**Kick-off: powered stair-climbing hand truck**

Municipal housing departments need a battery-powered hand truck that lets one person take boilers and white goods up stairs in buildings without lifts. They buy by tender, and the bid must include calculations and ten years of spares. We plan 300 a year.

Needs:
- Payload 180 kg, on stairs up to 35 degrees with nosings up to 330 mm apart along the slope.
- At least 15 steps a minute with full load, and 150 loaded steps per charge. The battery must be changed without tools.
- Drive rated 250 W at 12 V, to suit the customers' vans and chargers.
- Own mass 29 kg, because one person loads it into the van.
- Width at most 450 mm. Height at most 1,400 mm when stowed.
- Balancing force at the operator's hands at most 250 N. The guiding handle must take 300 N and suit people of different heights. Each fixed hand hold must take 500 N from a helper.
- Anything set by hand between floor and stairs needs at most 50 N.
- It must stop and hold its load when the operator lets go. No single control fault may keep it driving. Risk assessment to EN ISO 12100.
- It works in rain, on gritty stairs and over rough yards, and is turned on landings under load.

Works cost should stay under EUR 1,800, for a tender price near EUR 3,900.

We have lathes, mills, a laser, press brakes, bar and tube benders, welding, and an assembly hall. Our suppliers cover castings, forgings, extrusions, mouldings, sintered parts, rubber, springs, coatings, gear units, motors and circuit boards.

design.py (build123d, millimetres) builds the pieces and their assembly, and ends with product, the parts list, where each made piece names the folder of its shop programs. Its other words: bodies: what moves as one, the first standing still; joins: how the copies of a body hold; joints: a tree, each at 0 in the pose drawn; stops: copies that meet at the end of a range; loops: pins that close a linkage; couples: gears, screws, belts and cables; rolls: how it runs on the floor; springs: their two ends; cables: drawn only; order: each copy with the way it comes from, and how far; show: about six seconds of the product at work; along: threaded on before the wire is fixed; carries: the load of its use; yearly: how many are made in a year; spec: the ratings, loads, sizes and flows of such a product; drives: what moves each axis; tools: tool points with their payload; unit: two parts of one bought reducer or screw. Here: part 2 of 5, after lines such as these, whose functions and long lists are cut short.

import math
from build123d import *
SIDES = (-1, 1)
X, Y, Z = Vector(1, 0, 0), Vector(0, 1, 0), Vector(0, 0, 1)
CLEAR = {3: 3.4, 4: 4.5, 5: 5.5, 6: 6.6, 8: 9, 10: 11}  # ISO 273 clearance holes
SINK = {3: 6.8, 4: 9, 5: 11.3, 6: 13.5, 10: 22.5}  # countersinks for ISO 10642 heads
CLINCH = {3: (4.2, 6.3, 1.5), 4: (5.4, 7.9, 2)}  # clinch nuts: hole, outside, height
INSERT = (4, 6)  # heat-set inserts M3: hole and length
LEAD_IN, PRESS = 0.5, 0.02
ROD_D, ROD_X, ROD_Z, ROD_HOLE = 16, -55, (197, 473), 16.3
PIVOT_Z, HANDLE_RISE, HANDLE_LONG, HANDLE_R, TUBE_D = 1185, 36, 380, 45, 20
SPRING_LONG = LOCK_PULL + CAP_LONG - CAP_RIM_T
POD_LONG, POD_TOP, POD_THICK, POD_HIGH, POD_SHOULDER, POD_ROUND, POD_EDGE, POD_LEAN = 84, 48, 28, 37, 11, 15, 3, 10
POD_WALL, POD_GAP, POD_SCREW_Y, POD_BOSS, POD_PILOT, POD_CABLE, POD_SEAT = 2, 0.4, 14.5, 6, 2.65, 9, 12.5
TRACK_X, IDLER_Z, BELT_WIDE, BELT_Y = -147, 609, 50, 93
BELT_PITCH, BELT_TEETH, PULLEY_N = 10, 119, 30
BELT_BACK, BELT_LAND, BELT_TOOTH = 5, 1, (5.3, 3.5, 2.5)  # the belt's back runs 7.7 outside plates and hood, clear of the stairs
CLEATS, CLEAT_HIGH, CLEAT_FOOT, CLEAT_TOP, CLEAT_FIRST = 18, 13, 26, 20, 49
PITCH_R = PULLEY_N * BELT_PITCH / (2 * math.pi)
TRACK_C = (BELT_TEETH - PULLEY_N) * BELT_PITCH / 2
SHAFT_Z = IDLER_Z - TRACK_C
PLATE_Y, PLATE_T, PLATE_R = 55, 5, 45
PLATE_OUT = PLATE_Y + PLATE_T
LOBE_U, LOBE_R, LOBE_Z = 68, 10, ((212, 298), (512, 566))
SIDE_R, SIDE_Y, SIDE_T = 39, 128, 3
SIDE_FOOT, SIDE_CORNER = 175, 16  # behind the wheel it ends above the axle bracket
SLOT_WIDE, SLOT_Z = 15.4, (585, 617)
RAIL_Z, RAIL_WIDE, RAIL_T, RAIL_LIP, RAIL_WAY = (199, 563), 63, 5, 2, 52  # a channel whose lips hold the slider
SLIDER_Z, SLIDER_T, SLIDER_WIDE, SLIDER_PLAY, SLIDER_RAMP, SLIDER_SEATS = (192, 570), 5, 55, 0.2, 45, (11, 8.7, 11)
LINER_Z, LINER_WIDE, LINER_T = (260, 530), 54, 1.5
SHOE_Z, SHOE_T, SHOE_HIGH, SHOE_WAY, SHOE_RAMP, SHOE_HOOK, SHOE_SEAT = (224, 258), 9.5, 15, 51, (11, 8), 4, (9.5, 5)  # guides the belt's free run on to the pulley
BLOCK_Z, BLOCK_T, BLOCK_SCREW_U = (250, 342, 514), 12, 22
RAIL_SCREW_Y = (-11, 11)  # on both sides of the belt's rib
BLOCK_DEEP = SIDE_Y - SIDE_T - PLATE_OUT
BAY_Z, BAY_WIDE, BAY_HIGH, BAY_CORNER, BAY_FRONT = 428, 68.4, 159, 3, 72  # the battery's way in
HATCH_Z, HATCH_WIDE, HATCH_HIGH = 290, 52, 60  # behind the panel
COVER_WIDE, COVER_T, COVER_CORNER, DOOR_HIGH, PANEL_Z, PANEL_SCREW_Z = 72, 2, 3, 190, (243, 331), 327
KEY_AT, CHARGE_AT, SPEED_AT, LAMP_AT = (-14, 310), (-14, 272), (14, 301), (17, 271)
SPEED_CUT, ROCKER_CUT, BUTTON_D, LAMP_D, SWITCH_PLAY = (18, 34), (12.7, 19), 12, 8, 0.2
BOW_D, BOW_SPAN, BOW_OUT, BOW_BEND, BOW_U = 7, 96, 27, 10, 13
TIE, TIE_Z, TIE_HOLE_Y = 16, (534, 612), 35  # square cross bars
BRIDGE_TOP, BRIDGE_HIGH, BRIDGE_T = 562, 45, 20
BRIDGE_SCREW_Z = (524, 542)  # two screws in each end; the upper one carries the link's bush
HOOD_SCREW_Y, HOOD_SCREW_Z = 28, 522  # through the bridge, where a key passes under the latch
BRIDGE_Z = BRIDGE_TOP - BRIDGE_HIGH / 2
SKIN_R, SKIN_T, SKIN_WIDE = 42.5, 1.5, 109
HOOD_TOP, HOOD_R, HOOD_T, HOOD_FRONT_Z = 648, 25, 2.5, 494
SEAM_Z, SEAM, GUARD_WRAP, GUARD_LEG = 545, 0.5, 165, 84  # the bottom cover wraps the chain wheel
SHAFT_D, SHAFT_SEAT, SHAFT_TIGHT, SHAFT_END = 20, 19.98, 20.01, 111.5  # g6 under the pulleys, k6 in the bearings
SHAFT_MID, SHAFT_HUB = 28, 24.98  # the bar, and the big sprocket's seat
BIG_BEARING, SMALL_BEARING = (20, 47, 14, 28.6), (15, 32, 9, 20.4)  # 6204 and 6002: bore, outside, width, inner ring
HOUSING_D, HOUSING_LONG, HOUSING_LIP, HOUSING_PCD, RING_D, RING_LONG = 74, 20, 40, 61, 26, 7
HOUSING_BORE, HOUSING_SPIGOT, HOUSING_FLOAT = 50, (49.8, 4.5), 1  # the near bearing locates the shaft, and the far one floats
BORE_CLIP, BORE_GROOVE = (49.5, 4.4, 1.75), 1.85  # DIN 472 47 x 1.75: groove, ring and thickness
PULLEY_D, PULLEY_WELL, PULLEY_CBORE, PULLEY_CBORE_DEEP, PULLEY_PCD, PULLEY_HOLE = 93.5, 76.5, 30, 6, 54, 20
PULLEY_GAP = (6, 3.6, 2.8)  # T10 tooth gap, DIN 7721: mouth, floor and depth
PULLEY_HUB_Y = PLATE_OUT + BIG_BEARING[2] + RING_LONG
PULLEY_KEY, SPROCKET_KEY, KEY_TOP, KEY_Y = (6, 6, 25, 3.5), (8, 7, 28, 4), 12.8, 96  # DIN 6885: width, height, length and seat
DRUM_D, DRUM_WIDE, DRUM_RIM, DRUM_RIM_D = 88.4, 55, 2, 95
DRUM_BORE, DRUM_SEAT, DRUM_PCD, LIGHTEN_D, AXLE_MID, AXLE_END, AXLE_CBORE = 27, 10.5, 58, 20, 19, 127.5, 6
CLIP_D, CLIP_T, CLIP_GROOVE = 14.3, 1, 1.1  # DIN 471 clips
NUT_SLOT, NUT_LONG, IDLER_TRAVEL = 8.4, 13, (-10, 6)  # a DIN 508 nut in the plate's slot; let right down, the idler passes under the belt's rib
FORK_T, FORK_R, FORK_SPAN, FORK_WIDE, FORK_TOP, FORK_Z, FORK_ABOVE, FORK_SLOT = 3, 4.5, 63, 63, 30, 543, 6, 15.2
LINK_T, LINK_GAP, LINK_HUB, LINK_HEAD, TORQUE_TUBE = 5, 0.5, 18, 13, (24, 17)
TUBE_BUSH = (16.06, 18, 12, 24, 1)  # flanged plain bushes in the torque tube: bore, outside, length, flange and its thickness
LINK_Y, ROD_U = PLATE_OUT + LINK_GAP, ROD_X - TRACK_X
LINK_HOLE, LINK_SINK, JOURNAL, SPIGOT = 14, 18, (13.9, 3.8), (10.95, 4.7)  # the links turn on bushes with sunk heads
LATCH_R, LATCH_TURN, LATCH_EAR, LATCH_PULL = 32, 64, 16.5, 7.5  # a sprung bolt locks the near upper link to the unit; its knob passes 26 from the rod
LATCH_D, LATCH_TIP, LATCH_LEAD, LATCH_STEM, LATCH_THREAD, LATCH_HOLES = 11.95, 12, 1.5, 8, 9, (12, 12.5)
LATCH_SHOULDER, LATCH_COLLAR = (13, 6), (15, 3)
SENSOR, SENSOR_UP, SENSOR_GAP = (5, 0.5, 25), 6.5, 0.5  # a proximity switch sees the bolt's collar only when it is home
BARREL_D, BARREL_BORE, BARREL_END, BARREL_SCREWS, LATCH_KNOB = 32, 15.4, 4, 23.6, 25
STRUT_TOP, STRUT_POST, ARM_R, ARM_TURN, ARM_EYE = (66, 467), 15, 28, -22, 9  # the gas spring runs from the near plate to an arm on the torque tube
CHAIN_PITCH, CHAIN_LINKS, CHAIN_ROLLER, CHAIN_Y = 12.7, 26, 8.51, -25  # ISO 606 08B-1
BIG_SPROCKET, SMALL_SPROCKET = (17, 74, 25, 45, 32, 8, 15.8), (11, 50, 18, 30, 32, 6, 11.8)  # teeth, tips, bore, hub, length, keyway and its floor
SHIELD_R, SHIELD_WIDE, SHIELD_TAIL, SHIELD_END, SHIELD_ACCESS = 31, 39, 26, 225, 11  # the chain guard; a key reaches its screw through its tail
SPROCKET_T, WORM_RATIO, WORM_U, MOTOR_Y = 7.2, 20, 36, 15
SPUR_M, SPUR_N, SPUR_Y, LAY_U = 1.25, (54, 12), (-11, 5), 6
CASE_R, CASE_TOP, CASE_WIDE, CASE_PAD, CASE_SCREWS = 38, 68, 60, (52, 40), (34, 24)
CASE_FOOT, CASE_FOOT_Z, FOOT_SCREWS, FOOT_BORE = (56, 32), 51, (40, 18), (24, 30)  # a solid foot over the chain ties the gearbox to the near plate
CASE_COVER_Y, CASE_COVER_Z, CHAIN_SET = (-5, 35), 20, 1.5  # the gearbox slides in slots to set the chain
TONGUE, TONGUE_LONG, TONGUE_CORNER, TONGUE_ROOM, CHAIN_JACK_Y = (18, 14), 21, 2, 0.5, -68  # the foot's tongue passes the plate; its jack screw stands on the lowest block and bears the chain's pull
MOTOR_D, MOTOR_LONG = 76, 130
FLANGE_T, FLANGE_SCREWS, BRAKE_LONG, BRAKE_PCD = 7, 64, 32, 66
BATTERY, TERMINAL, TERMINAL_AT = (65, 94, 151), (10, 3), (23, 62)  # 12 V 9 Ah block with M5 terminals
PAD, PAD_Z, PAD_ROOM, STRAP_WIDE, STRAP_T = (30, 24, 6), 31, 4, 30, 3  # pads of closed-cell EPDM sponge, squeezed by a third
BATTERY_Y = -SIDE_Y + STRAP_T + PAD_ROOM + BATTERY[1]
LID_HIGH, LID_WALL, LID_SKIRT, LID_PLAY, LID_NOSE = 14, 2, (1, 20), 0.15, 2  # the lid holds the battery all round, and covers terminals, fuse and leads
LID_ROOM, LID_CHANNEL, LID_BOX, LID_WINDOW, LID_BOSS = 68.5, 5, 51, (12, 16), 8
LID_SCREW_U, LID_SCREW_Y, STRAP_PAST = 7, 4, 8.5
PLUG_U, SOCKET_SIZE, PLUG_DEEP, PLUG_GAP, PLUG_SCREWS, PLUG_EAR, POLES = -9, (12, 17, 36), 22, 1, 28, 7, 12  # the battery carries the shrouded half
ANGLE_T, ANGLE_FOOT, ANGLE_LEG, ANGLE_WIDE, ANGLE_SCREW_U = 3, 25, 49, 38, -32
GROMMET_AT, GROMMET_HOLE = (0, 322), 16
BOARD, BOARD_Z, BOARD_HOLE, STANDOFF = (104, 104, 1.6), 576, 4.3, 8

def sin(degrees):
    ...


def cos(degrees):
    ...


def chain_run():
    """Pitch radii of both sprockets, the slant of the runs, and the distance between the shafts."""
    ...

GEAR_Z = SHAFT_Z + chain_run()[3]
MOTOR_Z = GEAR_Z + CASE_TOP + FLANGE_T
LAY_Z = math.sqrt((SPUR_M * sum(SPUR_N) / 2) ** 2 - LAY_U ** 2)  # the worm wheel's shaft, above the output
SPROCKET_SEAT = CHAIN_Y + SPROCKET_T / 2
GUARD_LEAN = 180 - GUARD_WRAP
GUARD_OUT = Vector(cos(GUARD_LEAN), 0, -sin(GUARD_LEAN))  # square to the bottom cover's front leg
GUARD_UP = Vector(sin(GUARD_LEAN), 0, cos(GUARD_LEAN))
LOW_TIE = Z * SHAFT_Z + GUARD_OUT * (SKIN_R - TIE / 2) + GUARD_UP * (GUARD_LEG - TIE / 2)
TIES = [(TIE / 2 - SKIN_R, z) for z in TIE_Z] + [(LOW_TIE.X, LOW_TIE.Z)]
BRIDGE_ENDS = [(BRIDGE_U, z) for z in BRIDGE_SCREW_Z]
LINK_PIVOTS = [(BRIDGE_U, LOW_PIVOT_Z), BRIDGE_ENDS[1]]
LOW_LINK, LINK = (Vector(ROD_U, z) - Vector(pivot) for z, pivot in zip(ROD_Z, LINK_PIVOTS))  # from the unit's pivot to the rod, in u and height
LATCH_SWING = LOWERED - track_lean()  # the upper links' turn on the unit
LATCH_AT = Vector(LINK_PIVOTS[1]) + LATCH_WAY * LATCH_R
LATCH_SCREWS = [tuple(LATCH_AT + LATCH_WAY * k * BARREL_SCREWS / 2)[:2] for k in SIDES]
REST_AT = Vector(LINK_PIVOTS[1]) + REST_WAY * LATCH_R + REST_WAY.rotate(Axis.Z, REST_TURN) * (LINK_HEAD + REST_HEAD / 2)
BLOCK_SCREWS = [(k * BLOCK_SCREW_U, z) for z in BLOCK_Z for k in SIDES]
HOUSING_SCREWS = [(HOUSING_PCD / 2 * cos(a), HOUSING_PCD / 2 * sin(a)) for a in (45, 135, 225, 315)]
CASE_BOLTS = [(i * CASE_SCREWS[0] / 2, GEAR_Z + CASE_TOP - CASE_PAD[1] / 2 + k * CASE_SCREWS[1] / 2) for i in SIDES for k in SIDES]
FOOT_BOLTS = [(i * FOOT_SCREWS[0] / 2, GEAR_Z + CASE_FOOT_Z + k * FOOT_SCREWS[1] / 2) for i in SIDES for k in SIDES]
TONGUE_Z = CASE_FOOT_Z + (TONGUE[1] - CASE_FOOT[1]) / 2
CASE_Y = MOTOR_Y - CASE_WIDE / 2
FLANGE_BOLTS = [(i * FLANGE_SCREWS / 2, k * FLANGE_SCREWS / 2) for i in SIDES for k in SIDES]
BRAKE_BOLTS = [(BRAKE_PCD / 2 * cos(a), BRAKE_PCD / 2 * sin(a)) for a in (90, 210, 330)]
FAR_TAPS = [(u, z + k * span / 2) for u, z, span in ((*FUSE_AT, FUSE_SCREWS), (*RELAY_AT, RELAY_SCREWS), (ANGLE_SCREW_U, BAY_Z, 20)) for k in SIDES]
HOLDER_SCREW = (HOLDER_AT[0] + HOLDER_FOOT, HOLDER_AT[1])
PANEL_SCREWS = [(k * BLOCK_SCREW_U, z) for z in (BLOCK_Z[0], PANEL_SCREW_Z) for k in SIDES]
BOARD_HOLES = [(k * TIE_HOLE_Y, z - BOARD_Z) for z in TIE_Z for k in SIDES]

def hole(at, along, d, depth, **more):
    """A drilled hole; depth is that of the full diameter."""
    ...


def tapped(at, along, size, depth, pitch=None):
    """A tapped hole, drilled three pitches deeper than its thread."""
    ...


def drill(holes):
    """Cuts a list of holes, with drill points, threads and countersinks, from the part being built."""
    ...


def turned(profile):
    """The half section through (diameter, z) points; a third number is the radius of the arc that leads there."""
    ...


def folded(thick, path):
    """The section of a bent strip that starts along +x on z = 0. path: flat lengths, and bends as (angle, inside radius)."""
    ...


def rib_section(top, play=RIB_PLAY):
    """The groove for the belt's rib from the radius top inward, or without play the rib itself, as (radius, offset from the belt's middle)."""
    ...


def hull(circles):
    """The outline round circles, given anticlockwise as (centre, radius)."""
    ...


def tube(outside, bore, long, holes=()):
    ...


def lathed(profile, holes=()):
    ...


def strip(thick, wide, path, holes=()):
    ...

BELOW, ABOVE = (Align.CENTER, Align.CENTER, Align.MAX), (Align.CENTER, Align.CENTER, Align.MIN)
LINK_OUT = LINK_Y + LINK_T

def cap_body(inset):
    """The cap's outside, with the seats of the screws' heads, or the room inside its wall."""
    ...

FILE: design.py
def make_pod_cap():
    with BuildPart() as part:
        add(cap_body(0))
        add(cap_body(POD_WALL), mode=Mode.SUBTRACT)
        Cylinder(TUBE_D / 2, 2 * POD_LONG, rotation=(90, 0, 0), mode=Mode.SUBTRACT)
        with GridLocations(0, 2 * POD_SCREW_Y, 1, 2):
            Cylinder(CLEAR[3] / 2, POD_THICK, align=BELOW, mode=Mode.SUBTRACT)
    return part.part


# ---------------------------------------------------------------- links and latch
def link_holes(long, rod, latch=()):
    """x runs from the unit's pivot to the rod, and the outer face is on top."""
    return [hole((0, 0, LINK_T), -Z, LINK_HOLE, LINK_T + 1, countersink=LINK_SINK), hole((long, 0, LINK_T), -Z, rod, LINK_T + 1)] + [hole(p + Z * LINK_T, -Z, LATCH_HOLES[1], LINK_T + 1) for p in latch]


LATCH_SPOTS = [(X * LATCH_R).rotate(Axis.Z, LATCH_TURN + turn) for turn in (LATCH_SWING, 0)]
UPPER_HOLES, LOWER_HOLES, LATCH_LINK_HOLES = link_holes(LINK.length, ROD_HOLE), link_holes(LOW_LINK.length, TORQUE_TUBE[0] + 0.2), link_holes(LINK.length, ROD_HOLE, LATCH_SPOTS)


def link(long, holes, latch=()):
    spots = [(p, LINK_HEAD) for p in latch]
    with BuildPart() as part:
        extrude(hull([(Vector(), LINK_HEAD), *spots[:1], (X * long, LINK_HUB), *spots[1:]]), amount=LINK_T, dir=Z)
        drill(holes)
    return part.part


def make_upper_link():
    return link(LINK.length, UPPER_HOLES)


def make_lower_link():
    return link(LOW_LINK.length, LOWER_HOLES)


def make_latch_link():
    return link(LINK.length, LATCH_LINK_HOLES, LATCH_SPOTS)


TUBE_END = LINK_OUT - TUBE_BUSH[4]
TUBE_SEATS = [hole((0, 0, z), way * Z, TUBE_BUSH[1] - 0.3, TUBE_BUSH[2] + 2, ream=TUBE_BUSH[1], countersink=TUBE_BUSH[1] + 2 * LEAD_IN) for z, way in ((0, 1), (2 * TUBE_END, -1))]
ARM_HOLES = [hole((0, 0, LINK_T), -Z, TORQUE_TUBE[0] + 0.2, LINK_T + 1), tapped((ARM_R, 0, LINK_T), -Z, 6, LINK_T + 2)]


def make_torque_tube():
    """Welded into both lower links, it makes the far side follow the latched one. It is then reamed for its bushes."""
    return tube(*TORQUE_TUBE, 2 * TUBE_END, TUBE_SEATS)


def make_strut_arm():
    with BuildPart() as part:
        extrude(hull([(Vector(), LINK_HUB), (X * ARM_R, ARM_EYE)]), amount=LINK_T, dir=Z)
        drill(ARM_HOLES)
    return part.part


BUSH_HEAD = (16.7, LINK_GAP + LINK_T)
LINK_BUSH_PROFILE = [(0, -SPIGOT[1]), (SPIGOT[0] - 0.6, -SPIGOT[1]), (SPIGOT[0], 0.3 - SPIGOT[1]), (SPIGOT[0], 0), (JOURNAL[0], 0), JOURNAL, (BUSH_HEAD[0], JOURNAL[1] + (BUSH_HEAD[0] - JOURNAL[0]) / 2), BUSH_HEAD, (0, BUSH_HEAD[1])]
LINK_BUSH_HOLES = [hole((0, 0, BUSH_HEAD[1]), -Z, CLEAR[6], BUSH_HEAD[1] + SPIGOT[1] + 1, countersink=SINK[6])]
COLLAR_TOP = LATCH_SHOULDER[1] + LATCH_COLLAR[1]
BARREL_DEEP = COLLAR_TOP + SPRING_LONG
BARREL_LONG = BARREL_DEEP + BARREL_END
LATCH_NECK = BARREL_LONG + 0.5
LATCH_END, LATCH_RELIEF = LATCH_NECK + LATCH_THREAD, (4.5, 2)
LATCH_PROFILE = [(0, -LATCH_TIP), (LATCH_D - 2 * LATCH_LEAD, -LATCH_TIP), (LATCH_D, LATCH_LEAD - LATCH_TIP), (LATCH_D, 0), (LATCH_SHOULDER[0], 0), LATCH_SHOULDER,
                 (LATCH_COLLAR[0], LATCH_SHOULDER[1]), (LATCH_COLLAR[0], COLLAR_TOP), (LATCH_D, COLLAR_TOP), (LATCH_D, BARREL_DEEP - LATCH_PULL),
                 (LATCH_STEM - 0.1, BARREL_DEEP - LATCH_PULL), (LATCH_STEM - 0.1, LATCH_NECK), (LATCH_RELIEF[0], LATCH_NECK), (LATCH_RELIEF[0], LATCH_NECK + LATCH_RELIEF[1]), (6, LATCH_NECK + LATCH_RELIEF[1]),
                 (6, LATCH_END - 0.75), (LATCH_RELIEF[0], LATCH_END), (0, LATCH_END)]
BARREL_PROFILE = [(BARREL_BORE, 0), (BARREL_D, 0), (BARREL_D, BARREL_LONG - 1), (BARREL_D - 2, BARREL_LONG), (LATCH_STEM, BARREL_LONG), (LATCH_STEM, BARREL_DEEP), (BARREL_BORE, BARREL_DEEP)]
BARREL_HOLES = [tapped((k * BARREL_SCREWS / 2, 0, 0), Z, 4, 9) for k in SIDES] + [tapped((0, BARREL_D / 2, SENSOR_UP), -Y, SENSOR[0], (BARREL_D - BARREL_BORE) / 2 + 2, SENSOR[1])]


def make_link_bush():
    return lathed(LINK_BUSH_PROFILE, LINK_BUSH_HOLES)


def make_latch_bolt():
    return lathed(LATCH_PROFILE)


def make_latch_barrel():
    return lathed(BARREL_PROFILE, BARREL_HOLES)


# ---------------------------------------------------------------- track chassis
NOSE_AT = Vector(ROD_U, ROD_Z[1]) + LINK.normalized().rotate(Axis.Z, -90) * (ROD_D / 2 + LOBE_R)  # meets the upper rod when the unit is raised


def plate_holes(side):
    """The drilled holes of an inner plate, which lies with u along x, the height along y, and its near face on top."""
    outer, inner = (PLATE_T, 0) if side < 0 else (0, PLATE_T)
    holes = [hole((*p, outer), side * Z, CLEAR[6], PLATE_T + 1, countersink=SINK[6]) for p in TIES + BRIDGE_ENDS[:1]]
    holes += [tapped((u, SHAFT_Z + z, outer), side * Z, 4, PLATE_T + 1.5) for u, z in HOUSING_SCREWS]
    holes += [hole((*p, outer), side * Z, math.ceil(SPIGOT[0]), PLATE_T + 1) for p in LINK_PIVOTS]
    if side < 0:
        holes += [hole(LATCH_AT + Z * outer, -Z, LATCH_HOLES[0], PLATE_T + 1)] + [hole((*p, outer), -Z, CLEAR[4], PLATE_T + 1, countersink=SINK[4]) for p in LATCH_SCREWS]
        holes += [tapped(Vector(p) + Z * outer, -Z, 6, PLATE_T + 2) for p in (REST_AT, STRUT_TOP)]
    return holes + [tapped((*p, inner), -side * Z, 4, PLATE_T + 1.5) for p in (FAR_TAPS if side > 0 else [HOLDER_SCREW])]


def inner_plate(side):
    with BuildPart() as part:
        with BuildSketch() as outline:
            with Locations((0, SHAFT_Z + TRACK_C / 2)):
                SlotCenterToCenter(TRACK_C, 2 * PLATE_R, rotation=90)
            front, lobes = (BAY_FRONT, [(LOBE_Z[0][0], LOBE_Z[1][1])]) if side < 0 else (LOBE_U, LOBE_Z)
            for bottom, top in lobes:  # the lobes that carry the links; the near plate is as wide all along the battery's bay
                with Locations((0, bottom)):
                    RectangleRounded(front, top - bottom, LOBE_R, align=Align.MIN)
            if side < 0:  # the nose, and the ear for the latch
                back = BAY_FRONT - 2 * LOBE_R
                add(hull([(Vector(back, NOSE_AT.Y - 3 * LOBE_R), LOBE_R), (NOSE_AT, LOBE_R), (Vector(back, NOSE_AT.Y + 3 * LOBE_R), LOBE_R)]))
                add(hull([(Vector(back, LOBE_Z[1][0] - LOBE_R), LOBE_R), (LATCH_AT, LATCH_EAR), (Vector(BAY_FRONT - LOBE_R, LOBE_Z[1][1] - LOBE_R), LOBE_R)]))
            fillet(outline.vertices().filter_by(lambda v: abs(v.X - PLATE_R) < 0.01 and SHAFT_Z + 1 < v.Y < IDLER_Z - 1 or abs(v.X - BAY_FRONT) < 0.01 and v.Y > BAY_Z), PLATE_T)
            with Locations((0, SHAFT_Z)):
                Circle(HOUSING_BORE / 2, mode=Mode.SUBTRACT)
            with Locations((0, IDLER_Z + sum(IDLER_TRAVEL) / 2)):
                RectangleRounded(NUT_SLOT, IDLER_TRAVEL[1] - IDLER_TRAVEL[0] + NUT_LONG + 1, 1, mode=Mode.SUBTRACT)
            with Locations(*BLOCK_SCREWS):
                Circle(CLEAR[6] / 2, mode=Mode.SUBTRACT)
            with Locations(*(FOOT_BOLTS if side < 0 else CASE_BOLTS)):
                SlotCenterToCenter(CHAIN_SET, CLEAR[6], rotation=90, mode=Mode.SUBTRACT)
            if side < 0:
                with Locations((0, BAY_Z)):
                    RectangleRounded(BAY_WIDE, BAY_HIGH, BAY_CORNER, mode=Mode.SUBTRACT)
                with Locations((0, GEAR_Z + TONGUE_Z)):
                    RectangleRounded(TONGUE[0] + 2 * TONGUE_ROOM, TONGUE[1] + 2 * TONGUE_ROOM + CHAIN_SET, TONGUE_CORNER, mode=Mode.SUBTRACT)
                with Locations(GROMMET_AT):
                    Circle(GROMMET_HOLE / 2, mode=Mode.SUBTRACT)
        extrude(amount=PLATE_T, dir=Z)
        drill(plate_holes(side))
    return part.part


def make_near_plate():
    return inner_plate(-1)


def make_far_plate():
    return inner_plate(1)


SUNK_M4 = 4.8  # the hole under an M4 countersunk head in thin sheet
SIDE_HOLES = [hole((*p, 0), Z, SUNK_M4, SIDE_T + 1, countersink=SINK[4]) for p in BLOCK_SCREWS[2:]] + [hole((*p, 0), Z, CLINCH[4][0], SIDE_T + 1) for p in PANEL_SCREWS[2:]]


def make_side_plate():
    """The outer plate of a track, with the idler's slot and the windows for battery and panel."""
    with BuildPart() as part:
        with BuildSketch():
            add(hull([(Vector(k * (SIDE_R - SIDE_CORNER), SIDE_FOOT + SIDE_CORNER), SIDE_CORNER) for k in SIDES] + [(Y * IDLER_Z, SIDE_R)]))
            with Locations((0, sum(SLOT_Z) / 2)):
                SlotCenterToCenter(SLOT_Z[1] - SLOT_Z[0], SLOT_WIDE, rotation=90, mode=Mode.SUBTRACT)
            with Locations((0, BAY_Z)):
                RectangleRounded(BAY_WIDE, BAY_HIGH, BAY_CORNER, mode=Mode.SUBTRACT)
            with Locations((0, HATCH_Z)):
                RectangleRounded(HATCH_WIDE, HATCH_HIGH, BAY_CORNER, mode=Mode.SUBTRACT)
            with Locations(*PANEL_SCREWS[:2], *[(0, z) for z in BLOCK_Z[1:]]):
                Circle(CLEAR[4] / 2, mode=Mode.SUBTRACT)
        extrude(amount=SIDE_T)
        drill(SIDE_HOLES)
    return part.part


RAIL_U = BAY_WIDE / 2 + RAIL_T
RAIL_HOLES = [hole((z, y, RAIL_T), -Z, CLEAR[5], RAIL_T + 1) for z in BLOCK_Z for y in RAIL_SCREW_Y]
LINER_HOLES = [hole((z, y, LINER_T), -Z, CLEAR[5], LINER_T + 1) for z in BLOCK_Z[1:] for y in RAIL_SCREW_Y]
SLIDER_HOLES = [hole((z, y, SLIDER_T), -Z, d, SLIDER_T + 1) for z, d in zip(BLOCK_Z, SLIDER_SEATS) for y in RAIL_SCREW_Y]
SLIDER_GROOVE = [(y, r - RAIL_U) for r, y in rib_section(RAIL_U + SLIDER_T)]
RAIL_SLOT = (SLIDER_WIDE / 2 + SLIDER_PLAY, RAIL_T + SLIDER_T + SLIDER_PLAY)
RAIL_HALF = [(RAIL_WIDE / 2, 0), (RAIL_WIDE / 2, RAIL_SLOT[1] + RAIL_LIP), (RAIL_WAY / 2, RAIL_SLOT[1] + RAIL_LIP), (RAIL_WAY / 2, RAIL_SLOT[1]), RAIL_SLOT, (RAIL_SLOT[0], RAIL_T)]
RAIL_SECTION = RAIL_HALF + [(-y, z) for y, z in RAIL_HALF[::-1]]


def make_track_rail():  # backs the slider where the stairs' nosings bear; x is the height above the floor
    with BuildPart() as part:
        with BuildSketch(Plane.YZ.offset(RAIL_Z[0])):
            Polygon(*RAIL_SECTION, align=None)
        extrude(amount=RAIL_Z[1] - RAIL_Z[0], dir=X)
        drill(RAIL_HOLES)
    return part.part


def make_track_liner():  # keeps the belt's free run off battery and wires
    with BuildPart() as part:
        with Locations((sum(LINER_Z) / 2, 0, 0)):
            Box(LINER_Z[1] - LINER_Z[0], LINER_WIDE, LINER_T, align=ABOVE)
        drill(LINER_HOLES)
    return part.part


def make_slider():
    """It lies under the rail's lips. The middle screws' heads take its drag, and it grows freely toward both ends."""
    ramp = SLIDER_T * math.tan(math.radians(SLIDER_RAMP))
    with BuildPart() as part:
        with BuildSketch(Plane.XZ):
            Polygon((SLIDER_Z[0], 0), (SLIDER_Z[1], 0), (SLIDER_Z[1] - ramp, SLIDER_T), (SLIDER_Z[0] + ramp, SLIDER_T), align=None)
        extrude(amount=SLIDER_WIDE / 2, both=True)
        with BuildSketch(Plane.YZ):
            Polygon(*SLIDER_GROOVE, align=None)
        extrude(amount=SLIDER_Z[1], dir=X, mode=Mode.SUBTRACT)
        drill(SLIDER_HOLES)
    return part.part


def make_guide_shoe():  # it hooks under the lowest block
    (foot, top), (run, fall), ledge = SHOE_Z, SHOE_RAMP, BLOCK_Z[0] - BLOCK_T / 2 - SLIDER_PLAY
    with BuildPart() as part:
        with BuildSketch(Plane.XZ):
            Polygon((foot, 0), (ledge - SHOE_HOOK, 0), (ledge - SHOE_HOOK, -SHOE_HOOK), (ledge, -SHOE_HOOK), (ledge, 0), (top, 0),
                    (top, SHOE_HIGH - fall), (top - run, SHOE_HIGH), (foot + run, SHOE_HIGH), (foot, SHOE_HIGH - fall), align=None)
        extrude(amount=RAIL_WIDE / 2, both=True)
        with Locations((sum(SHOE_Z) / 2, 0, SHOE_T)):
            Box(top - foot, SHOE_WAY, SHOE_HIGH, align=ABOVE, mode=Mode.SUBTRACT)
        with BuildSketch(Plane.YZ):
            Polygon(*[(y, r - BAY_WIDE / 2) for r, y in rib_section(BAY_WIDE / 2 + SHOE_T)], align=None)
        extrude(amount=top, dir=X, mode=Mode.SUBTRACT)
        with Locations(*[(BLOCK_Z[0], y, SHOE_T) for y in RAIL_SCREW_Y]):
            CounterBoreHole(CLEAR[5] / 2, SHOE_SEAT[0] / 2, SHOE_SEAT[1])
    return part.part


BLOCK_HOLES = ([tapped((k * BLOCK_SCREW_U, 0, BLOCK_T / 2), Y, 6, 14) for k in SIDES] + [tapped((k * BLOCK_SCREW_U, BLOCK_DEEP, BLOCK_T / 2), -Y, 4, 13) for k in (-1, 0, 1)]
               + [tapped((k * BAY_WIDE / 2, BELT_Y - PLATE_OUT + y, BLOCK_T / 2), -k * X, 5, 9) for k in SIDES for y in RAIL_SCREW_Y] + [tapped((0, BELT_Y - PLATE_OUT, BLOCK_T), -Z, 8, BLOCK_T + 2.5)])


def make_track_block():
    with BuildPart() as part:
        Box(BAY_WIDE, BLOCK_DEEP, BLOCK_T, align=(Align.CENTER, Align.MIN, Align.MIN))
        drill(BLOCK_HOLES)
    return part.part


TIE_HOLES = [tapped((0, k * PLATE_Y, 0), -k * Y, 6, 13) for k in SIDES] + [tapped((TIE / 2, k * TIE_HOLE_Y, 0), -X, 4, TIE + 1.5) for k in SIDES]
BRIDGE_HOLES = ([tapped((0, k * PLATE_Y, z - BRIDGE_Z), -k * Y, 6, 14) for k in SIDES for z in BRIDGE_SCREW_Z]
                + [hole((BRIDGE_T / 2, k * HOOD_SCREW_Y, HOOD_SCREW_Z - BRIDGE_Z), -X, CLEAR[4], BRIDGE_T + 1) for k in SIDES])


def make_tie_bar():
    with BuildPart() as part:
        Box(TIE, 2 * PLATE_Y, TIE)
        drill(TIE_HOLES)
    return part.part


def make_bridge():
    with BuildPart() as part:
        Box(BRIDGE_T, 2 * PLATE_Y, BRIDGE_HIGH)
        drill(BRIDGE_HOLES)
    return part.part


CASE_FOOT_LONG = PLATE_Y + CASE_Y
CASE_FOOT_HOLES = [hole((u, z - GEAR_Z, 0), Z, CLEAR[6], CASE_FOOT_LONG + 1) for u, z in FOOT_BOLTS]
CHAIN_JACK = tapped((0, TONGUE_Z + TONGUE[1] / 2, CASE_Y - CHAIN_JACK_Y), -Y, 8, TONGUE[1] + 2.5)


def make_gearbox_foot():  # it stands on the gearbox's near face, with its origin on the output shaft
    with BuildPart() as part:
        with BuildSketch():
            with Locations((0, CASE_FOOT_Z)):
                RectangleRounded(*CASE_FOOT, COVER_CORNER)
        extrude(amount=CASE_FOOT_LONG)
        with BuildSketch(Plane.XY.offset(CASE_FOOT_LONG)):
            with Locations((0, TONGUE_Z)):
                RectangleRounded(*TONGUE, TONGUE_CORNER)
        extrude(amount=TONGUE_LONG)
        with Locations((0, CASE_FOOT_Z, 0)):  # relieved, so that it bears round its bolts
            Cylinder(FOOT_BORE[0] / 2, FOOT_BORE[1], align=ABOVE, mode=Mode.SUBTRACT)
        drill([*CASE_FOOT_HOLES, CHAIN_JACK])
    return part.part


SKIN_OUT, HOOD_OUT, HOOD_FOOT = SKIN_R + SKIN_T, SKIN_R + HOOD_T, SEAM_Z + SEAM
HOOD_BEND_Z = HOOD_TOP - HOOD_T - HOOD_R
HOOD_PATH = [HOOD_BEND_Z - HOOD_FOOT, (90, HOOD_R), 2 * (SKIN_R - HOOD_R), (90, HOOD_R), HOOD_BEND_Z - HOOD_FRONT_Z]
HOOD_HOLES = [h for k in SIDES for h in (
    hole((TIE_Z[1] - HOOD_FOOT, k * TIE_HOLE_Y, 0), Z, SUNK_M4, HOOD_T + 1, countersink=SINK[4]),
    hole((HOOD_TOP - HOOD_FOOT, k * BOW_SPAN / 2, HOOD_OUT + BOW_U), -X, CLEAR[4], HOOD_T + 1),
    hole((HOOD_SCREW_Z - HOOD_FOOT, k * HOOD_SCREW_Y, 2 * HOOD_OUT), -Z, CLINCH[4][0], HOOD_T + 1))]
BACK_PATH = [SEAM_Z - GEAR_Z - SEAM]
BACK_SCREWS = [(TIE_Z[0], k * TIE_HOLE_Y) for k in SIDES] + [(GEAR_Z + CASE_COVER_Z, y) for y in CASE_COVER_Y]
BACK_HOLES = [hole((SEAM_Z - z, y, 0), Z, CLEAR[4] + (z < TIE_Z[0]), SKIN_T + 1) for z, y in BACK_SCREWS]
GUARD_PATH = [GEAR_Z - SHAFT_Z, (GUARD_WRAP, SKIN_R), GUARD_LEG]
GUARD_FRONT = LOW_TIE + GUARD_OUT * (TIE / 2 + SKIN_T)
GUARD_HOLES = ([hole((CASE_COVER_Z, y, 0), Z, CLEAR[4] + 1, SKIN_T + 1) for y in CASE_COVER_Y]
               + [hole((GEAR_Z - GUARD_FRONT.Z, k * TIE_HOLE_Y, SKIN_OUT + GUARD_FRONT.X), (GUARD_OUT.Z, 0, -GUARD_OUT.X), CLEAR[4], SKIN_T + 1) for k in SIDES])


def shield_path():
    """From the low tie bar's back face over the small sprocket, and down to the bottom cover."""
    tab, fold = TIE + 2, 3
    reach = Z * GEAR_Z - (SHIELD_AT + GUARD_UP * tab - GUARD_OUT * (fold + SKIN_T))
    heading = math.degrees(math.atan2(reach.Z, reach.X) - math.asin((SHIELD_R - fold) / reach.length)) % 360
    return [tab, (heading - 90 + GUARD_LEAN, fold), math.sqrt(reach.length ** 2 - (SHIELD_R - fold) ** 2), (SHIELD_END - heading, SHIELD_R), SHIELD_TAIL]


SHIELD_AT = LOW_TIE - (GUARD_OUT + GUARD_UP) * TIE / 2
TAIL_WAY = X.rotate(Axis.Y, 90 - GUARD_LEAN - SHIELD_END)  # as the guard lies with its tab along x
TAIL_OUT = TAIL_WAY.rotate(Axis.Y, 90)
TAIL_START = Vector((Z * GEAR_Z - SHIELD_AT).dot(GUARD_UP), 0, (SHIELD_AT - Z * GEAR_Z).dot(GUARD_OUT)) + TAIL_OUT * (SHIELD_R + SKIN_T)
SHIELD_HOLES = [hole((TIE / 2, 0, 0), Z, CLEAR[4], SKIN_T + 1), hole(TAIL_START + TAIL_WAY * ((TIE / 2 - TAIL_START.X) / TAIL_WAY.X - LEAD_IN), -TAIL_OUT, SHIELD_ACCESS, SKIN_T + 1)]


def make_chain_guard():
    return strip(SKIN_T, SHIELD_WIDE, shield_path(), SHIELD_HOLES)


def make_hood():
    return strip(HOOD_T, SKIN_WIDE, HOOD_PATH, HOOD_HOLES)


def make_back_cover():  # over fuses and contactor
    return strip(SKIN_T, SKIN_WIDE, BACK_PATH, BACK_HOLES)


def make_bottom_cover():  # over the chain
    return strip(SKIN_T, SKIN_WIDE, GUARD_PATH, GUARD_HOLES)


def cover(bottom, top, rounds, oblong=None):
    with BuildPart() as part:
        with BuildSketch():
            with Locations((0, (bottom + top) / 2)):
                RectangleRounded(COVER_WIDE, top - bottom, COVER_CORNER)
            for d, places in rounds:
                with Locations(*places):
                    Circle(d / 2, mode=Mode.SUBTRACT)
            if oblong:
                with Locations(oblong):
                    Rectangle(SPEED_CUT[0] + SWITCH_PLAY, SPEED_CUT[1] + SWITCH_PLAY, mode=Mode.SUBTRACT)
        extrude(amount=COVER_T)
    return part.part


def make_battery_door():
    return cover(BAY_Z - DOOR_HIGH / 2, BAY_Z + DOOR_HIGH / 2, [(CLEAR[4], [(0, z) for z in BLOCK_Z[1:]] + [(0, BAY_Z + k * BOW_SPAN / 2) for k in SIDES])])


def make_switch_panel():
    return cover(*PANEL_Z, [(CLEAR[4], PANEL_SCREWS), (BUTTON_D + SWITCH_PLAY, [KEY_AT, CHARGE_AT]), (LAMP_D + SWITCH_PLAY, [LAMP_AT])], SPEED_AT)


def make_far_cover():
    return cover(PANEL_Z[0], BAY_Z + DOOR_HIGH / 2, [(CLEAR[4], PANEL_SCREWS + [(0, BLOCK_Z[2])])])


STRAP_HIGH = BATTERY[2] + 1 + 2 * STRAP_T
STRAP_LEG = BATTERY_Y + STRAP_PAST + SIDE_Y - 2 * STRAP_T
STRAP_PATH = [STRAP_LEG, (90, STRAP_T), STRAP_HIGH - 4 * STRAP_T, (90, STRAP_T), STRAP_LEG]
STRAP_HOLES = ([hole((STRAP_LEG + 2 * STRAP_T, 0, STRAP_HIGH / 2 + k * BOW_SPAN / 2), -X, CLEAR[4], STRAP_T + 1) for k in SIDES]  # the bow's screws hold it to the door
               + [hole((STRAP_PAST - LID_SCREW_Y, i * LID_SCREW_U, (1 + k) * STRAP_HIGH / 2), -k * Z, CLEAR[3], STRAP_T + 1, countersink=SINK[3]) for k in SIDES for i in SIDES])

LID_INSERTS = ([Plane((i * LID_SCREW_U, LID_SCREW_Y, k * (STRAP_HIGH / 2 - STRAP_T)), z_dir=k * Z) for k in SIDES for i in SIDES]
               + [Plane((PLUG_U, LID_HIGH, k * PLUG_SCREWS / 2), z_dir=Y) for k in SIDES])
ANGLE_U = PLUG_U - SOCKET_SIZE[0] / 2
LID_Y = BATTERY_Y + LID_HIGH
SOCKET_Y = LID_Y + SOCKET_SIZE[1]
PLUG_Y = SOCKET_Y + PLUG_GAP + PLUG_DEEP / 2
ANGLE_PATH = [ANGLE_FOOT - 2 * ANGLE_T, (90, ANGLE_T), ANGLE_LEG - 2 * ANGLE_T]
ANGLE_HOLES = ([hole((u - ANGLE_U + ANGLE_FOOT, z - BAY_Z, 0), Z, CLEAR[4], ANGLE_T + 1) for u, z in FAR_TAPS[4:]]
               + [hole((ANGLE_FOOT, k * PLUG_SCREWS / 2, PLATE_Y - PLUG_Y), -X, CLINCH[3][0], ANGLE_T + 1) for k in SIDES])


def make_battery_strap():
    return strip(STRAP_T, STRAP_WIDE, STRAP_PATH, STRAP_HOLES)


def make_battery_lid():  # its origin is the middle of the battery's top
    wide, room = BATTERY[0] + 2 * LID_PLAY, BATTERY[0] / 2 - LID_WALL
    with BuildPart() as part:
        with BuildSketch(Plane.XZ.offset(LID_SKIRT[1])):
            RectangleRounded(wide + 2 * LID_SKIRT[0], STRAP_HIGH, LID_NOSE)
        extrude(amount=-LID_SKIRT[1] - LID_HIGH)
        chamfer(part.edges().group_by(Axis.Y)[-1], LID_NOSE - LEAD_IN)  # leads the pack into its bay
        Box(wide, LID_SKIRT[1], STRAP_HIGH - 2 * STRAP_T, align=(Align.CENTER, Align.MAX, Align.CENTER), mode=Mode.SUBTRACT)
        with Locations(*[(0, STRAP_PAST + LID_PLAY, k * STRAP_HIGH / 2) for k in SIDES]):  # the strap's legs lie flush
            Box(STRAP_WIDE + 2 * LID_PLAY, LID_SKIRT[1] + LID_HIGH, 2 * STRAP_T, align=(Align.CENTER, Align.MAX, Align.CENTER), mode=Mode.SUBTRACT)
        with Locations((WORM_U, MOTOR_Y - BATTERY_Y, LID_BOX)):  # room for the motor
            Cylinder(MOTOR_D / 2 + LID_WALL, STRAP_HIGH, align=BELOW, mode=Mode.SUBTRACT)
        with BuildSketch(Plane.XZ):  # the leads' channel, and the box over terminals and fuse
            Polygon((-room, -LID_ROOM), (LID_CHANNEL, -LID_ROOM), (LID_CHANNEL, LID_BOX + LID_WALL), (room, LID_BOX + LID_WALL), (room, LID_ROOM), (-room, LID_ROOM), align=None)
        extrude(amount=LID_HIGH - LID_WALL, dir=Y, mode=Mode.SUBTRACT)
        with Locations((PLUG_U, LID_HIGH, 0)):
            Box(LID_WINDOW[0], 3 * LID_WALL, LID_WINDOW[1], mode=Mode.SUBTRACT)
        with Locations(*LID_INSERTS[4:]):
            Cylinder(LID_BOSS / 2, INSERT[1] + LID_WALL, align=BELOW)
        with Locations(*LID_INSERTS):
            Cylinder(INSERT[0] / 2, INSERT[1] + LEAD_IN, align=BELOW, mode=Mode.SUBTRACT)
    return part.part


def make_battery_pad():
    with BuildPart() as part:
        Box(*PAD, align=ABOVE)
    return part.part


def make_plug_angle():
    return strip(ANGLE_T, ANGLE_WIDE, ANGLE_PATH, ANGLE_HOLES)


def make_drive_board():
    with BuildPart() as part:
        with BuildSketch():
            RectangleRounded(*BOARD[:2], COVER_CORNER)
            with Locations(*BOARD_HOLES):
                Circle(BOARD_HOLE / 2, mode=Mode.SUBTRACT)
        extrude(amount=BOARD[2])
    return part.part


# ---------------------------------------------------------------- track drive
SEAT_END = PLATE_OUT + BIG_BEARING[2]
SHAFT_PROFILE = [(0, -SHAFT_END), (SHAFT_SEAT - 2, -SHAFT_END), (SHAFT_SEAT, 1 - SHAFT_END), (SHAFT_SEAT, -SEAT_END - 1), (SHAFT_TIGHT, -SEAT_END), (SHAFT_TIGHT, -PLATE_OUT),
                 (SHAFT_HUB, -PLATE_OUT), (SHAFT_HUB, SPROCKET_SEAT), (SHAFT_MID, SPROCKET_SEAT), (SHAFT_MID, PLATE_OUT), (SHAFT_TIGHT, PLATE_OUT), (SHAFT_TIGHT, SEAT_END), (SHAFT_SEAT, SEAT_END + 1), (SHAFT_SEAT, SHAFT_END - 1), (SHAFT_SEAT - 2, SHAFT_END), (0, SHAFT_END)]
SHAFT_HOLES = [tapped((0, 0, k * SHAFT_END), -k * Z, 8, 16) for k in SIDES]
KEYSEATS = [(PULLEY_KEY, SHAFT_D, (-KEY_Y, KEY_Y)), (SPROCKET_KEY, BIG_SPROCKET[2], (SPROCKET_SEAT - BIG_SPROCKET[4] / 2,))]  # key, diameter and places


def make_track_shaft():
    with BuildPart() as part:
        revolve(turned(SHAFT_PROFILE), Axis.Z)
        for (wide, high, long, seat), d, places in KEYSEATS:
            with BuildSketch(Plane.YZ.offset(d / 2 - seat)):
                with Locations(*[(0, y) for y in places]):
                    SlotOverall(long, wide, rotation=90)
            extrude(amount=high, mode=Mode.SUBTRACT)
        drill(SHAFT_HOLES)
    return part.part


HOUSING_OUTSIDE = [(HOUSING_SPIGOT[0] - 1, -HOUSING_SPIGOT[1]), (HOUSING_SPIGOT[0], LEAD_IN - HOUSING_SPIGOT[1]), (HOUSING_SPIGOT[0], 0), (HOUSING_D, 0), (HOUSING_D, HOUSING_LONG - LEAD_IN), (HOUSING_D - 1, HOUSING_LONG)]
HOUSING_HOLES = [hole((*p, HOUSING_LONG), -Z, CLEAR[4], HOUSING_LONG + 1, countersink=SINK[4]) for p in HOUSING_SCREWS]
BORE_GROOVE_ENDS = (BIG_BEARING[2] + BORE_GROOVE, BIG_BEARING[2])
RING_PROFILE = [(SHAFT_D + 0.2, 0), (RING_D, 0), (RING_D, RING_LONG), (SHAFT_D + 0.2, RING_LONG)]


def housing_inside(side):
    """The near bearing is pressed against the lip; the far one slides, and has room before the lip."""
    seat, floor = (BIG_BEARING[1] - PRESS, 0) if side < 0 else (BIG_BEARING[1] + PRESS, -HOUSING_FLOAT)
    return [(BIG_BEARING[1] + 1, HOUSING_LONG), (seat, HOUSING_LONG - LEAD_IN), (seat, floor), (HOUSING_LIP, floor), (HOUSING_LIP, -HOUSING_SPIGOT[1])]


def make_bearing_housing():
    mouth, edge, *rest = housing_inside(-1)
    top, bottom = BORE_GROOVE_ENDS
    return lathed([*HOUSING_OUTSIDE, mouth, edge, (edge[0], top), (BORE_CLIP[0], top), (BORE_CLIP[0], bottom), (edge[0], bottom), *rest], HOUSING_HOLES)


def make_floating_housing():
    return lathed(HOUSING_OUTSIDE + housing_inside(1), HOUSING_HOLES)


def make_spacer_ring():
    return lathed(RING_PROFILE)


WELL_DEEP = PULLEY_HUB_Y - BELT_Y + BELT_WIDE / 2
PULLEY_PROFILE = [(PULLEY_WELL, 0), (PULLEY_D, 0), (PULLEY_D, BELT_WIDE), (PULLEY_CBORE, BELT_WIDE), (PULLEY_CBORE, BELT_WIDE - PULLEY_CBORE_DEEP), (SHAFT_D, BELT_WIDE - PULLEY_CBORE_DEEP),
                  (SHAFT_D, WELL_DEEP + LEAD_IN), (SHAFT_D + 1, WELL_DEEP), (PULLEY_WELL, WELL_DEEP)]
PULLEY_HOLES = [hole((PULLEY_PCD / 2 * cos(a), PULLEY_PCD / 2 * sin(a), BELT_WIDE), -Z, PULLEY_HOLE, BELT_WIDE - WELL_DEEP + 1) for a in range(30, 360, 60)]


def pulley_teeth():
    """One tooth stands on +x, over the keyway."""
    mouth, floor, deep = PULLEY_GAP
    with BuildSketch() as section:
        Circle(PULLEY_D / 2)
        with PolarLocations(PULLEY_D / 2, PULLEY_N, 180 / PULLEY_N):
            Polygon((0, mouth / 2), (-deep, floor / 2), (-deep, -floor / 2), (0, -mouth / 2), align=None, mode=Mode.SUBTRACT)
    return section.sketch


def rib_groove(d, middle):
    """The groove's profile in a wheel of that diameter."""
    return [(2 * r, middle + y) for r, y in rib_section(d / 2 + LEAD_IN)]


PULLEY_GROOVE, DRUM_GROOVE = rib_groove(PULLEY_D, BELT_WIDE / 2), rib_groove(DRUM_D, 0)


def make_drive_pulley():
    with BuildPart() as part:
        extrude(pulley_teeth(), amount=BELT_WIDE, dir=Z)
        revolve(turned([(0, 0), PULLEY_PROFILE[0], *PULLEY_PROFILE[:2:-1], (0, BELT_WIDE)]), Axis.Z, mode=Mode.SUBTRACT)
        revolve(turned(PULLEY_GROOVE), Axis.Z, mode=Mode.SUBTRACT)
        Box(KEY_TOP, PULLEY_KEY[0], BELT_WIDE, align=(Align.MIN, Align.CENTER, Align.MIN), mode=Mode.SUBTRACT)
        drill(PULLEY_HOLES)
    return part.part


def both_ends(half):
    """A profile given for +z, and its mirror image."""
    return half + [(d, -z) for d, z in half[::-1]]


DRUM_END, DRUM_FLOOR = DRUM_WIDE / 2, DRUM_WIDE / 2 - DRUM_SEAT
DRUM_PROFILE = both_ends([(DRUM_D, DRUM_END - DRUM_RIM), (DRUM_RIM_D, DRUM_END - DRUM_RIM), (DRUM_RIM_D, DRUM_END - LEAD_IN), (DRUM_RIM_D - 1, DRUM_END),
                          (SMALL_BEARING[1] + 1, DRUM_END), (SMALL_BEARING[1] - PRESS, DRUM_END - LEAD_IN), (SMALL_BEARING[1] - PRESS, DRUM_FLOOR), (DRUM_BORE, DRUM_FLOOR)])
DRUM_HOLES = [hole((DRUM_PCD / 2 * cos(a), DRUM_PCD / 2 * sin(a), DRUM_END), -Z, LIGHTEN_D, DRUM_WIDE + 1) for a in range(0, 360, 45)]
CLIP_Z, AXLE_ENDS = DRUM_FLOOR + SMALL_BEARING[2], (PLATE_OUT - BELT_Y, AXLE_END - BELT_Y)


def axle_half(end, way):
    d = SMALL_BEARING[0]
    return [(AXLE_MID, way * DRUM_FLOOR), (d, way * DRUM_FLOOR), (d, way * CLIP_Z), (CLIP_D, way * CLIP_Z), (CLIP_D, way * (CLIP_Z + CLIP_GROOVE)), (d, way * (CLIP_Z + CLIP_GROOVE)), (d, end - way * LEAD_IN), (d - 1, end)]


AXLE_PROFILE = axle_half(AXLE_ENDS[0], -1)[::-1] + axle_half(AXLE_ENDS[1], 1) + [(CLEAR[10], AXLE_ENDS[1]), (CLEAR[10], AXLE_ENDS[1] - AXLE_CBORE), (CLEAR[6], AXLE_ENDS[1] - AXLE_CBORE), (CLEAR[6], AXLE_ENDS[0])]


def make_idler():
    with BuildPart() as part:
        revolve(turned(DRUM_PROFILE), Axis.Z)
        revolve(turned(DRUM_GROOVE), Axis.Z, mode=Mode.SUBTRACT)
        drill(DRUM_HOLES)
    return part.part


def make_idler_axle():
    return lathed(AXLE_PROFILE)


FORK_HIGH = IDLER_Z - FORK_Z + FORK_ABOVE
FORK_PATH = [FORK_HIGH - FORK_T - FORK_R, (90, FORK_R), FORK_SPAN - 2 * (FORK_T + FORK_R), (90, FORK_R), FORK_HIGH - FORK_T - FORK_R]
FORK_SKIRT = 18  # the legs keep their full width this far, for the press brake


def fork_leg():
    """A leg's outline: x runs from its tip to the base."""
    with BuildSketch() as leg:
        Polygon((0, -FORK_TOP / 2), (FORK_HIGH - FORK_SKIRT, -FORK_WIDE / 2), (FORK_HIGH, -FORK_WIDE / 2), (FORK_HIGH, FORK_WIDE / 2), (FORK_HIGH - FORK_SKIRT, FORK_WIDE / 2), (0, FORK_TOP / 2), align=None)
        SlotCenterToCenter(2 * (FORK_ABOVE - (FORK_SLOT - SMALL_BEARING[0]) / 2), FORK_SLOT, mode=Mode.SUBTRACT)
    return leg.sketch


def make_tension_fork():
    with BuildPart() as part:
        extrude(folded(FORK_T, FORK_PATH), amount=FORK_WIDE / 2, both=True)
        extrude(fork_leg(), amount=FORK_SPAN, dir=Z, mode=Mode.INTERSECT)
    return part.part


# ---------------------------------------------------------------- bought parts
def on_belt(s, out):
    """The point s along the pitch line, from the foot of the rear run upward, and out above it."""
    s %= BELT_TEETH * BELT_PITCH
    half = TRACK_C + math.pi * PITCH_R
    way, s = (1, s) if s < half else (-1, s - half)
    turn = max(s - TRACK_C, 0) / PITCH_R
    return way * -(PITCH_R + out) * math.cos(turn), way * (min(s, TRACK_C) - TRACK_C / 2 + (PITCH_R + out) * math.sin(turn))


def make_belt():
    foot, tip, deep = BELT_TOOTH
    tooth = [(-foot / 2, 0.06), (-tip / 2, -deep), (tip / 2, -deep), (foot / 2, 0.06)]
    cleat = [(-CLEAT_FOOT / 2, -2), (-CLEAT_TOP / 2, CLEAT_HIGH), (CLEAT_TOP / 2, CLEAT_HIGH), (CLEAT_FOOT / 2, -2)]
    with BuildPart() as part:
        with BuildSketch():
            SlotCenterToCenter(TRACK_C, 2 * (PITCH_R + BELT_BACK), rotation=90)
            for k in range(CLEATS):
                s = CLEAT_FIRST + k * BELT_TEETH * BELT_PITCH / CLEATS
                root = Vector(on_belt(s, BELT_BACK))
                out = Vector(on_belt(s, BELT_BACK + 1)) - root
                Polygon(*[root + out * h + out.rotate(Axis.Z, 90) * a for a, h in cleat], align=None)
            Polygon(*[on_belt((k + 0.5 - PULLEY_N / 4) * BELT_PITCH + a, h - BELT_LAND) for k in range(BELT_TEETH) for a, h in tooth][::-1], align=None, mode=Mode.SUBTRACT)
        extrude(amount=BELT_WIDE / 2, both=True)
        for end in SIDES:  # the guide rib, round one wheel and along one run
            with BuildSketch(Plane.XZ.offset(-end * TRACK_C / 2)) as rib:
                Polygon(*[(end * r, z) for r, z in rib_section(PITCH_R, 0)], align=None)
            revolve(rib.sketch, Axis((0, end * TRACK_C / 2, 0), Z), 180)
            extrude(rib.sketch, amount=TRACK_C, dir=-end * Y)
    return part.part


def chain_pins():
    """The pins, with the big sprocket at the origin and the small one on +x."""
    (r1, r2, a, c), n1, n2 = chain_run(), BIG_SPROCKET[0], SMALL_SPROCKET[0]
    run, wrap, lean = c * math.cos(a) / CHAIN_PITCH, n2 * (0.5 - a / math.pi), math.degrees(a)
    pins = []
    for s in range(CHAIN_LINKS):
        if s < run:
            pins.append(Vector(s * CHAIN_PITCH, r1).rotate(Axis.Z, -lean))
        elif s < run + wrap:
            pins.append(X * c + (Y * r2).rotate(Axis.Z, -lean - (s - run) * 360 / n2))
        elif s < 2 * run + wrap:
            pins.append(X * c + Vector((run + wrap - s) * CHAIN_PITCH, -r2).rotate(Axis.Z, lean))
        else:
            pins.append((Y * -r1).rotate(Axis.Z, lean - (s - 2 * run - wrap) * 360 / n1))
    return pins


def make_chain():
    pins, plate, inside, outside = chain_pins(), 11.8, 7.75, 14.5
    links = [Location((p + q) / 2, math.degrees(math.atan2(q.Y - p.Y, q.X - p.X))) for p, q in zip(pins, pins[1:] + pins[:1])]
    with BuildPart() as part:
        for k in (0, 1):  # inner and outer links
            with BuildSketch(*[Plane.XY.offset(side * (inside / 2 + 0.8 + 1.7 * k) - 0.8) for side in SIDES]):
                with Locations(*links[k::2]):
                    SlotCenterToCenter(CHAIN_PITCH, plate)
            extrude(amount=1.6, dir=Z)
        with Locations(*pins):
            Cylinder(CHAIN_ROLLER / 2, inside + 1)
            Cylinder(4.45 / 2, outside + 2.5)
    return part.part


def sprocket(teeth, tips, bore, hub, long, key, floor, first):
    """Teeth about z = 0, hub toward +z, keyway on +x, and a roller's seat at the angle first."""
    pitch_r, seat = CHAIN_PITCH / 2 / math.sin(math.pi / teeth), 0.51 * CHAIN_ROLLER
    with BuildPart() as part:
        revolve(turned([(bore, -SPROCKET_T / 2), (tips - 12, -SPROCKET_T / 2), (tips, -2), (tips, 2), (tips - 12, SPROCKET_T / 2), (hub, SPROCKET_T / 2), (hub, long - SPROCKET_T / 2), (bore, long - SPROCKET_T / 2)]), Axis.Z)
        with BuildSketch():
            with PolarLocations(pitch_r, teeth, first):
                Circle(seat)
                Polygon((-seat * sin(30), -seat * cos(30)), (4, -seat / cos(30) - 4 * math.tan(math.radians(30))), (4, seat / cos(30) + 4 * math.tan(math.radians(30))), (-seat * sin(30), seat * cos(30)), align=None)
        extrude(amount=SPROCKET_T / 2, both=True, mode=Mode.SUBTRACT)
        Box(floor, key, 3 * long, align=(Align.MIN, Align.CENTER, Align.CENTER), mode=Mode.SUBTRACT)
        with Locations(Plane((0, 0, long / 2), z_dir=Y)):
            Cylinder(2.5, hub, align=ABOVE, mode=Mode.SUBTRACT)
    return part.part


def make_big_sprocket():
    return sprocket(*BIG_SPROCKET, math.degrees(math.atan2(chain_pins()[0].Y, chain_pins()[0].X)) + 180)


def make_small_sprocket():
    pin = max(chain_pins(), key=lambda p: p.X) - X * chain_run()[3]
    return sprocket(*SMALL_SPROCKET, math.degrees(math.atan2(pin.Y, pin.X)) + 180)


CASE_HOLES = ([tapped((u, PLATE_Y, z - GEAR_Z), -Y, 6, 13) for u, z in CASE_BOLTS] + [tapped((u, CASE_Y, z - GEAR_Z), Y, 6, 12) for u, z in FOOT_BOLTS]
              + [tapped((-SKIN_R, y, k * CASE_COVER_Z), X, 4, 8) for y in CASE_COVER_Y for k in SIDES] + [tapped((WORM_U + u, MOTOR_Y + y, MOTOR_Z - GEAR_Z), -Z, 5, FLANGE_T + 4) for u, y in FLANGE_BOLTS])
WHEEL_R, WHEEL_T, WORM_D, WORM_LONG, WORM_TUBE, JOURNAL_D, JOURNAL_Z, QUILL_D, MOTOR_SHAFT, SHAFT_FLAT, SHAFT_IN = 23, 16, 13.8, 28, 44, 18, 24, 14, 10, 4, 18
OUTPUT_D, OUTPUT_END, LAY_D, LAY_ENDS = 22, 39, 10, (-13, 35)
SPUR_D = [SPUR_M * n - 0.2 for n in SPUR_N]


def make_gearbox_case():
    with BuildPart() as part:
        with BuildSketch(Plane.XZ.offset(-MOTOR_Y)):
            with Locations((-SKIN_R, -CASE_R)):
                RectangleRounded(SKIN_R + CASE_R, CASE_R + CASE_TOP, 10, align=Align.MIN)
        extrude(amount=CASE_WIDE / 2, both=True)
        with BuildSketch(Plane.XZ.offset(-PLATE_Y)):
            with Locations((0, CASE_TOP - CASE_PAD[1] / 2)):
                RectangleRounded(*CASE_PAD, 6)
        extrude(amount=PLATE_Y - MOTOR_Y)
        with Locations((WORM_U, MOTOR_Y, CASE_TOP)):
            Cylinder(WORM_TUBE / 2, 2 * (CASE_TOP - LAY_Z), align=BELOW)
        with BuildSketch(Plane((WORM_U, MOTOR_Y, CASE_TOP))):
            RectangleRounded(MOTOR_D, MOTOR_D, 6)
        extrude(amount=FLANGE_T)
        for u, z, d, (near, far) in ((0, 0, OUTPUT_D, (CASE_Y, OUTPUT_END)), (0, 0, SPUR_D[0] + 2, SPUR_Y), (LAY_U, LAY_Z, LAY_D, LAY_ENDS), (LAY_U, LAY_Z, SPUR_D[1] + 2, SPUR_Y),
                                     (LAY_U, LAY_Z, 2 * WHEEL_R + 2, [MOTOR_Y + k * WHEEL_T / 2 for k in SIDES])):  # the shafts' bores and the gears' rooms
            with Locations(Plane((u, (near + far) / 2, z), z_dir=Y)):
                Cylinder(d / 2 + 0.03, far - near + 0.2, mode=Mode.SUBTRACT)
        with Locations((WORM_U, MOTOR_Y, LAY_Z)):
            Cylinder(JOURNAL_D / 2 + 0.03, 2 * JOURNAL_Z, mode=Mode.SUBTRACT)
            Cylinder(QUILL_D / 2 + 0.03, CASE_TOP, align=ABOVE, mode=Mode.SUBTRACT)
        drill(CASE_HOLES)
    return part.part


def make_gearbox_wheel():  # the spur wheel on the keyed output shaft; z is y
    d, key, end = SMALL_SPROCKET[2], SMALL_SPROCKET[5], SPROCKET_SEAT - SMALL_SPROCKET[4]
    with BuildPart() as part:
        revolve(turned([(0, end), (d - 2, end), (d, end + 1), (d, SPROCKET_SEAT), (OUTPUT_D, SPROCKET_SEAT), (OUTPUT_D, SPUR_Y[0]), (SPUR_D[0], SPUR_Y[0]), (SPUR_D[0], SPUR_Y[1]),
                        (OUTPUT_D, SPUR_Y[1]), (OUTPUT_D, OUTPUT_END), (0, OUTPUT_END)]), Axis.Z)
        with BuildSketch(Plane.YZ):
            with Locations((0, end + SMALL_SPROCKET[4] / 2)):
                SlotOverall(SPROCKET_KEY[2], key, rotation=90)
        extrude(amount=SMALL_SPROCKET[6] - 0.3)
    return part.part


def make_gearbox_layshaft():  # the bronze worm wheel and the pinion; z is y
    near, far = (MOTOR_Y + k * WHEEL_T / 2 for k in SIDES)
    return lathed([(0, LAY_ENDS[0]), (LAY_D, LAY_ENDS[0]), (LAY_D, SPUR_Y[0]), (SPUR_D[1], SPUR_Y[0]), (SPUR_D[1], SPUR_Y[1]), (LAY_D, SPUR_Y[1]),
                   (LAY_D, near), (2 * WHEEL_R, near), (2 * WHEEL_R, far), (LAY_D, far), (LAY_D, LAY_ENDS[1]), (0, LAY_ENDS[1])])


def flatted(play):
    """The motor shaft's section."""
    with BuildSketch() as section:
        Circle(MOTOR_SHAFT / 2 + play)
        split(bisect_by=Plane.YZ.offset(SHAFT_FLAT + play), keep=Keep.BOTTOM)
    return section.sketch


def make_gearbox_worm():
    top, end, half = MOTOR_Z - GEAR_Z - LAY_Z - 1, JOURNAL_Z - 0.05, WORM_LONG / 2
    with BuildPart() as part:
        revolve(turned([(0, -end), (JOURNAL_D, -end), (JOURNAL_D, -half), (WORM_D, -half), (WORM_D, half), (JOURNAL_D, half), (JOURNAL_D, end), (QUILL_D, end), (QUILL_D, top), (0, top)]), Axis.Z)
        extrude(Plane.XY.offset(top) * flatted(0.02), amount=SHAFT_IN, dir=-Z, mode=Mode.SUBTRACT)
    return part.part


MOTOR_HOLES = [tapped((*p, MOTOR_LONG), -Z, 4, 10) for p in BRAKE_BOLTS]
LEAD_WAY, LEAD_Z = Vector(cos(-20), sin(-20)), MOTOR_LONG - 22  # where the motor's leads leave


def make_motor_stator():
    with BuildPart() as part:
        revolve(turned([(MOTOR_SHAFT + 0.1, 0), (MOTOR_D - 2, 0), (MOTOR_D - 2, 16), (MOTOR_D, 16), (MOTOR_D, MOTOR_LONG - 1), (MOTOR_D - 2, MOTOR_LONG), (MOTOR_SHAFT + 0.1, MOTOR_LONG),
                        (MOTOR_SHAFT + 0.1, MOTOR_LONG - 16), (54, MOTOR_LONG - 16), (54, 14), (MOTOR_SHAFT + 0.1, 14)]), Axis.Z)
        with BuildSketch():
            RectangleRounded(MOTOR_D, MOTOR_D, 6)
            Circle(MOTOR_SHAFT, mode=Mode.SUBTRACT)
            with Locations(*FLANGE_BOLTS):
                Circle(CLEAR[5] / 2, mode=Mode.SUBTRACT)
        extrude(amount=FLANGE_T)
        with Locations(Plane(Z * LEAD_Z, x_dir=LEAD_WAY)):
            with Locations((MOTOR_D / 2, 0, 0)):
                Box(14, 20, 14)
        drill(MOTOR_HOLES)
    return part.part
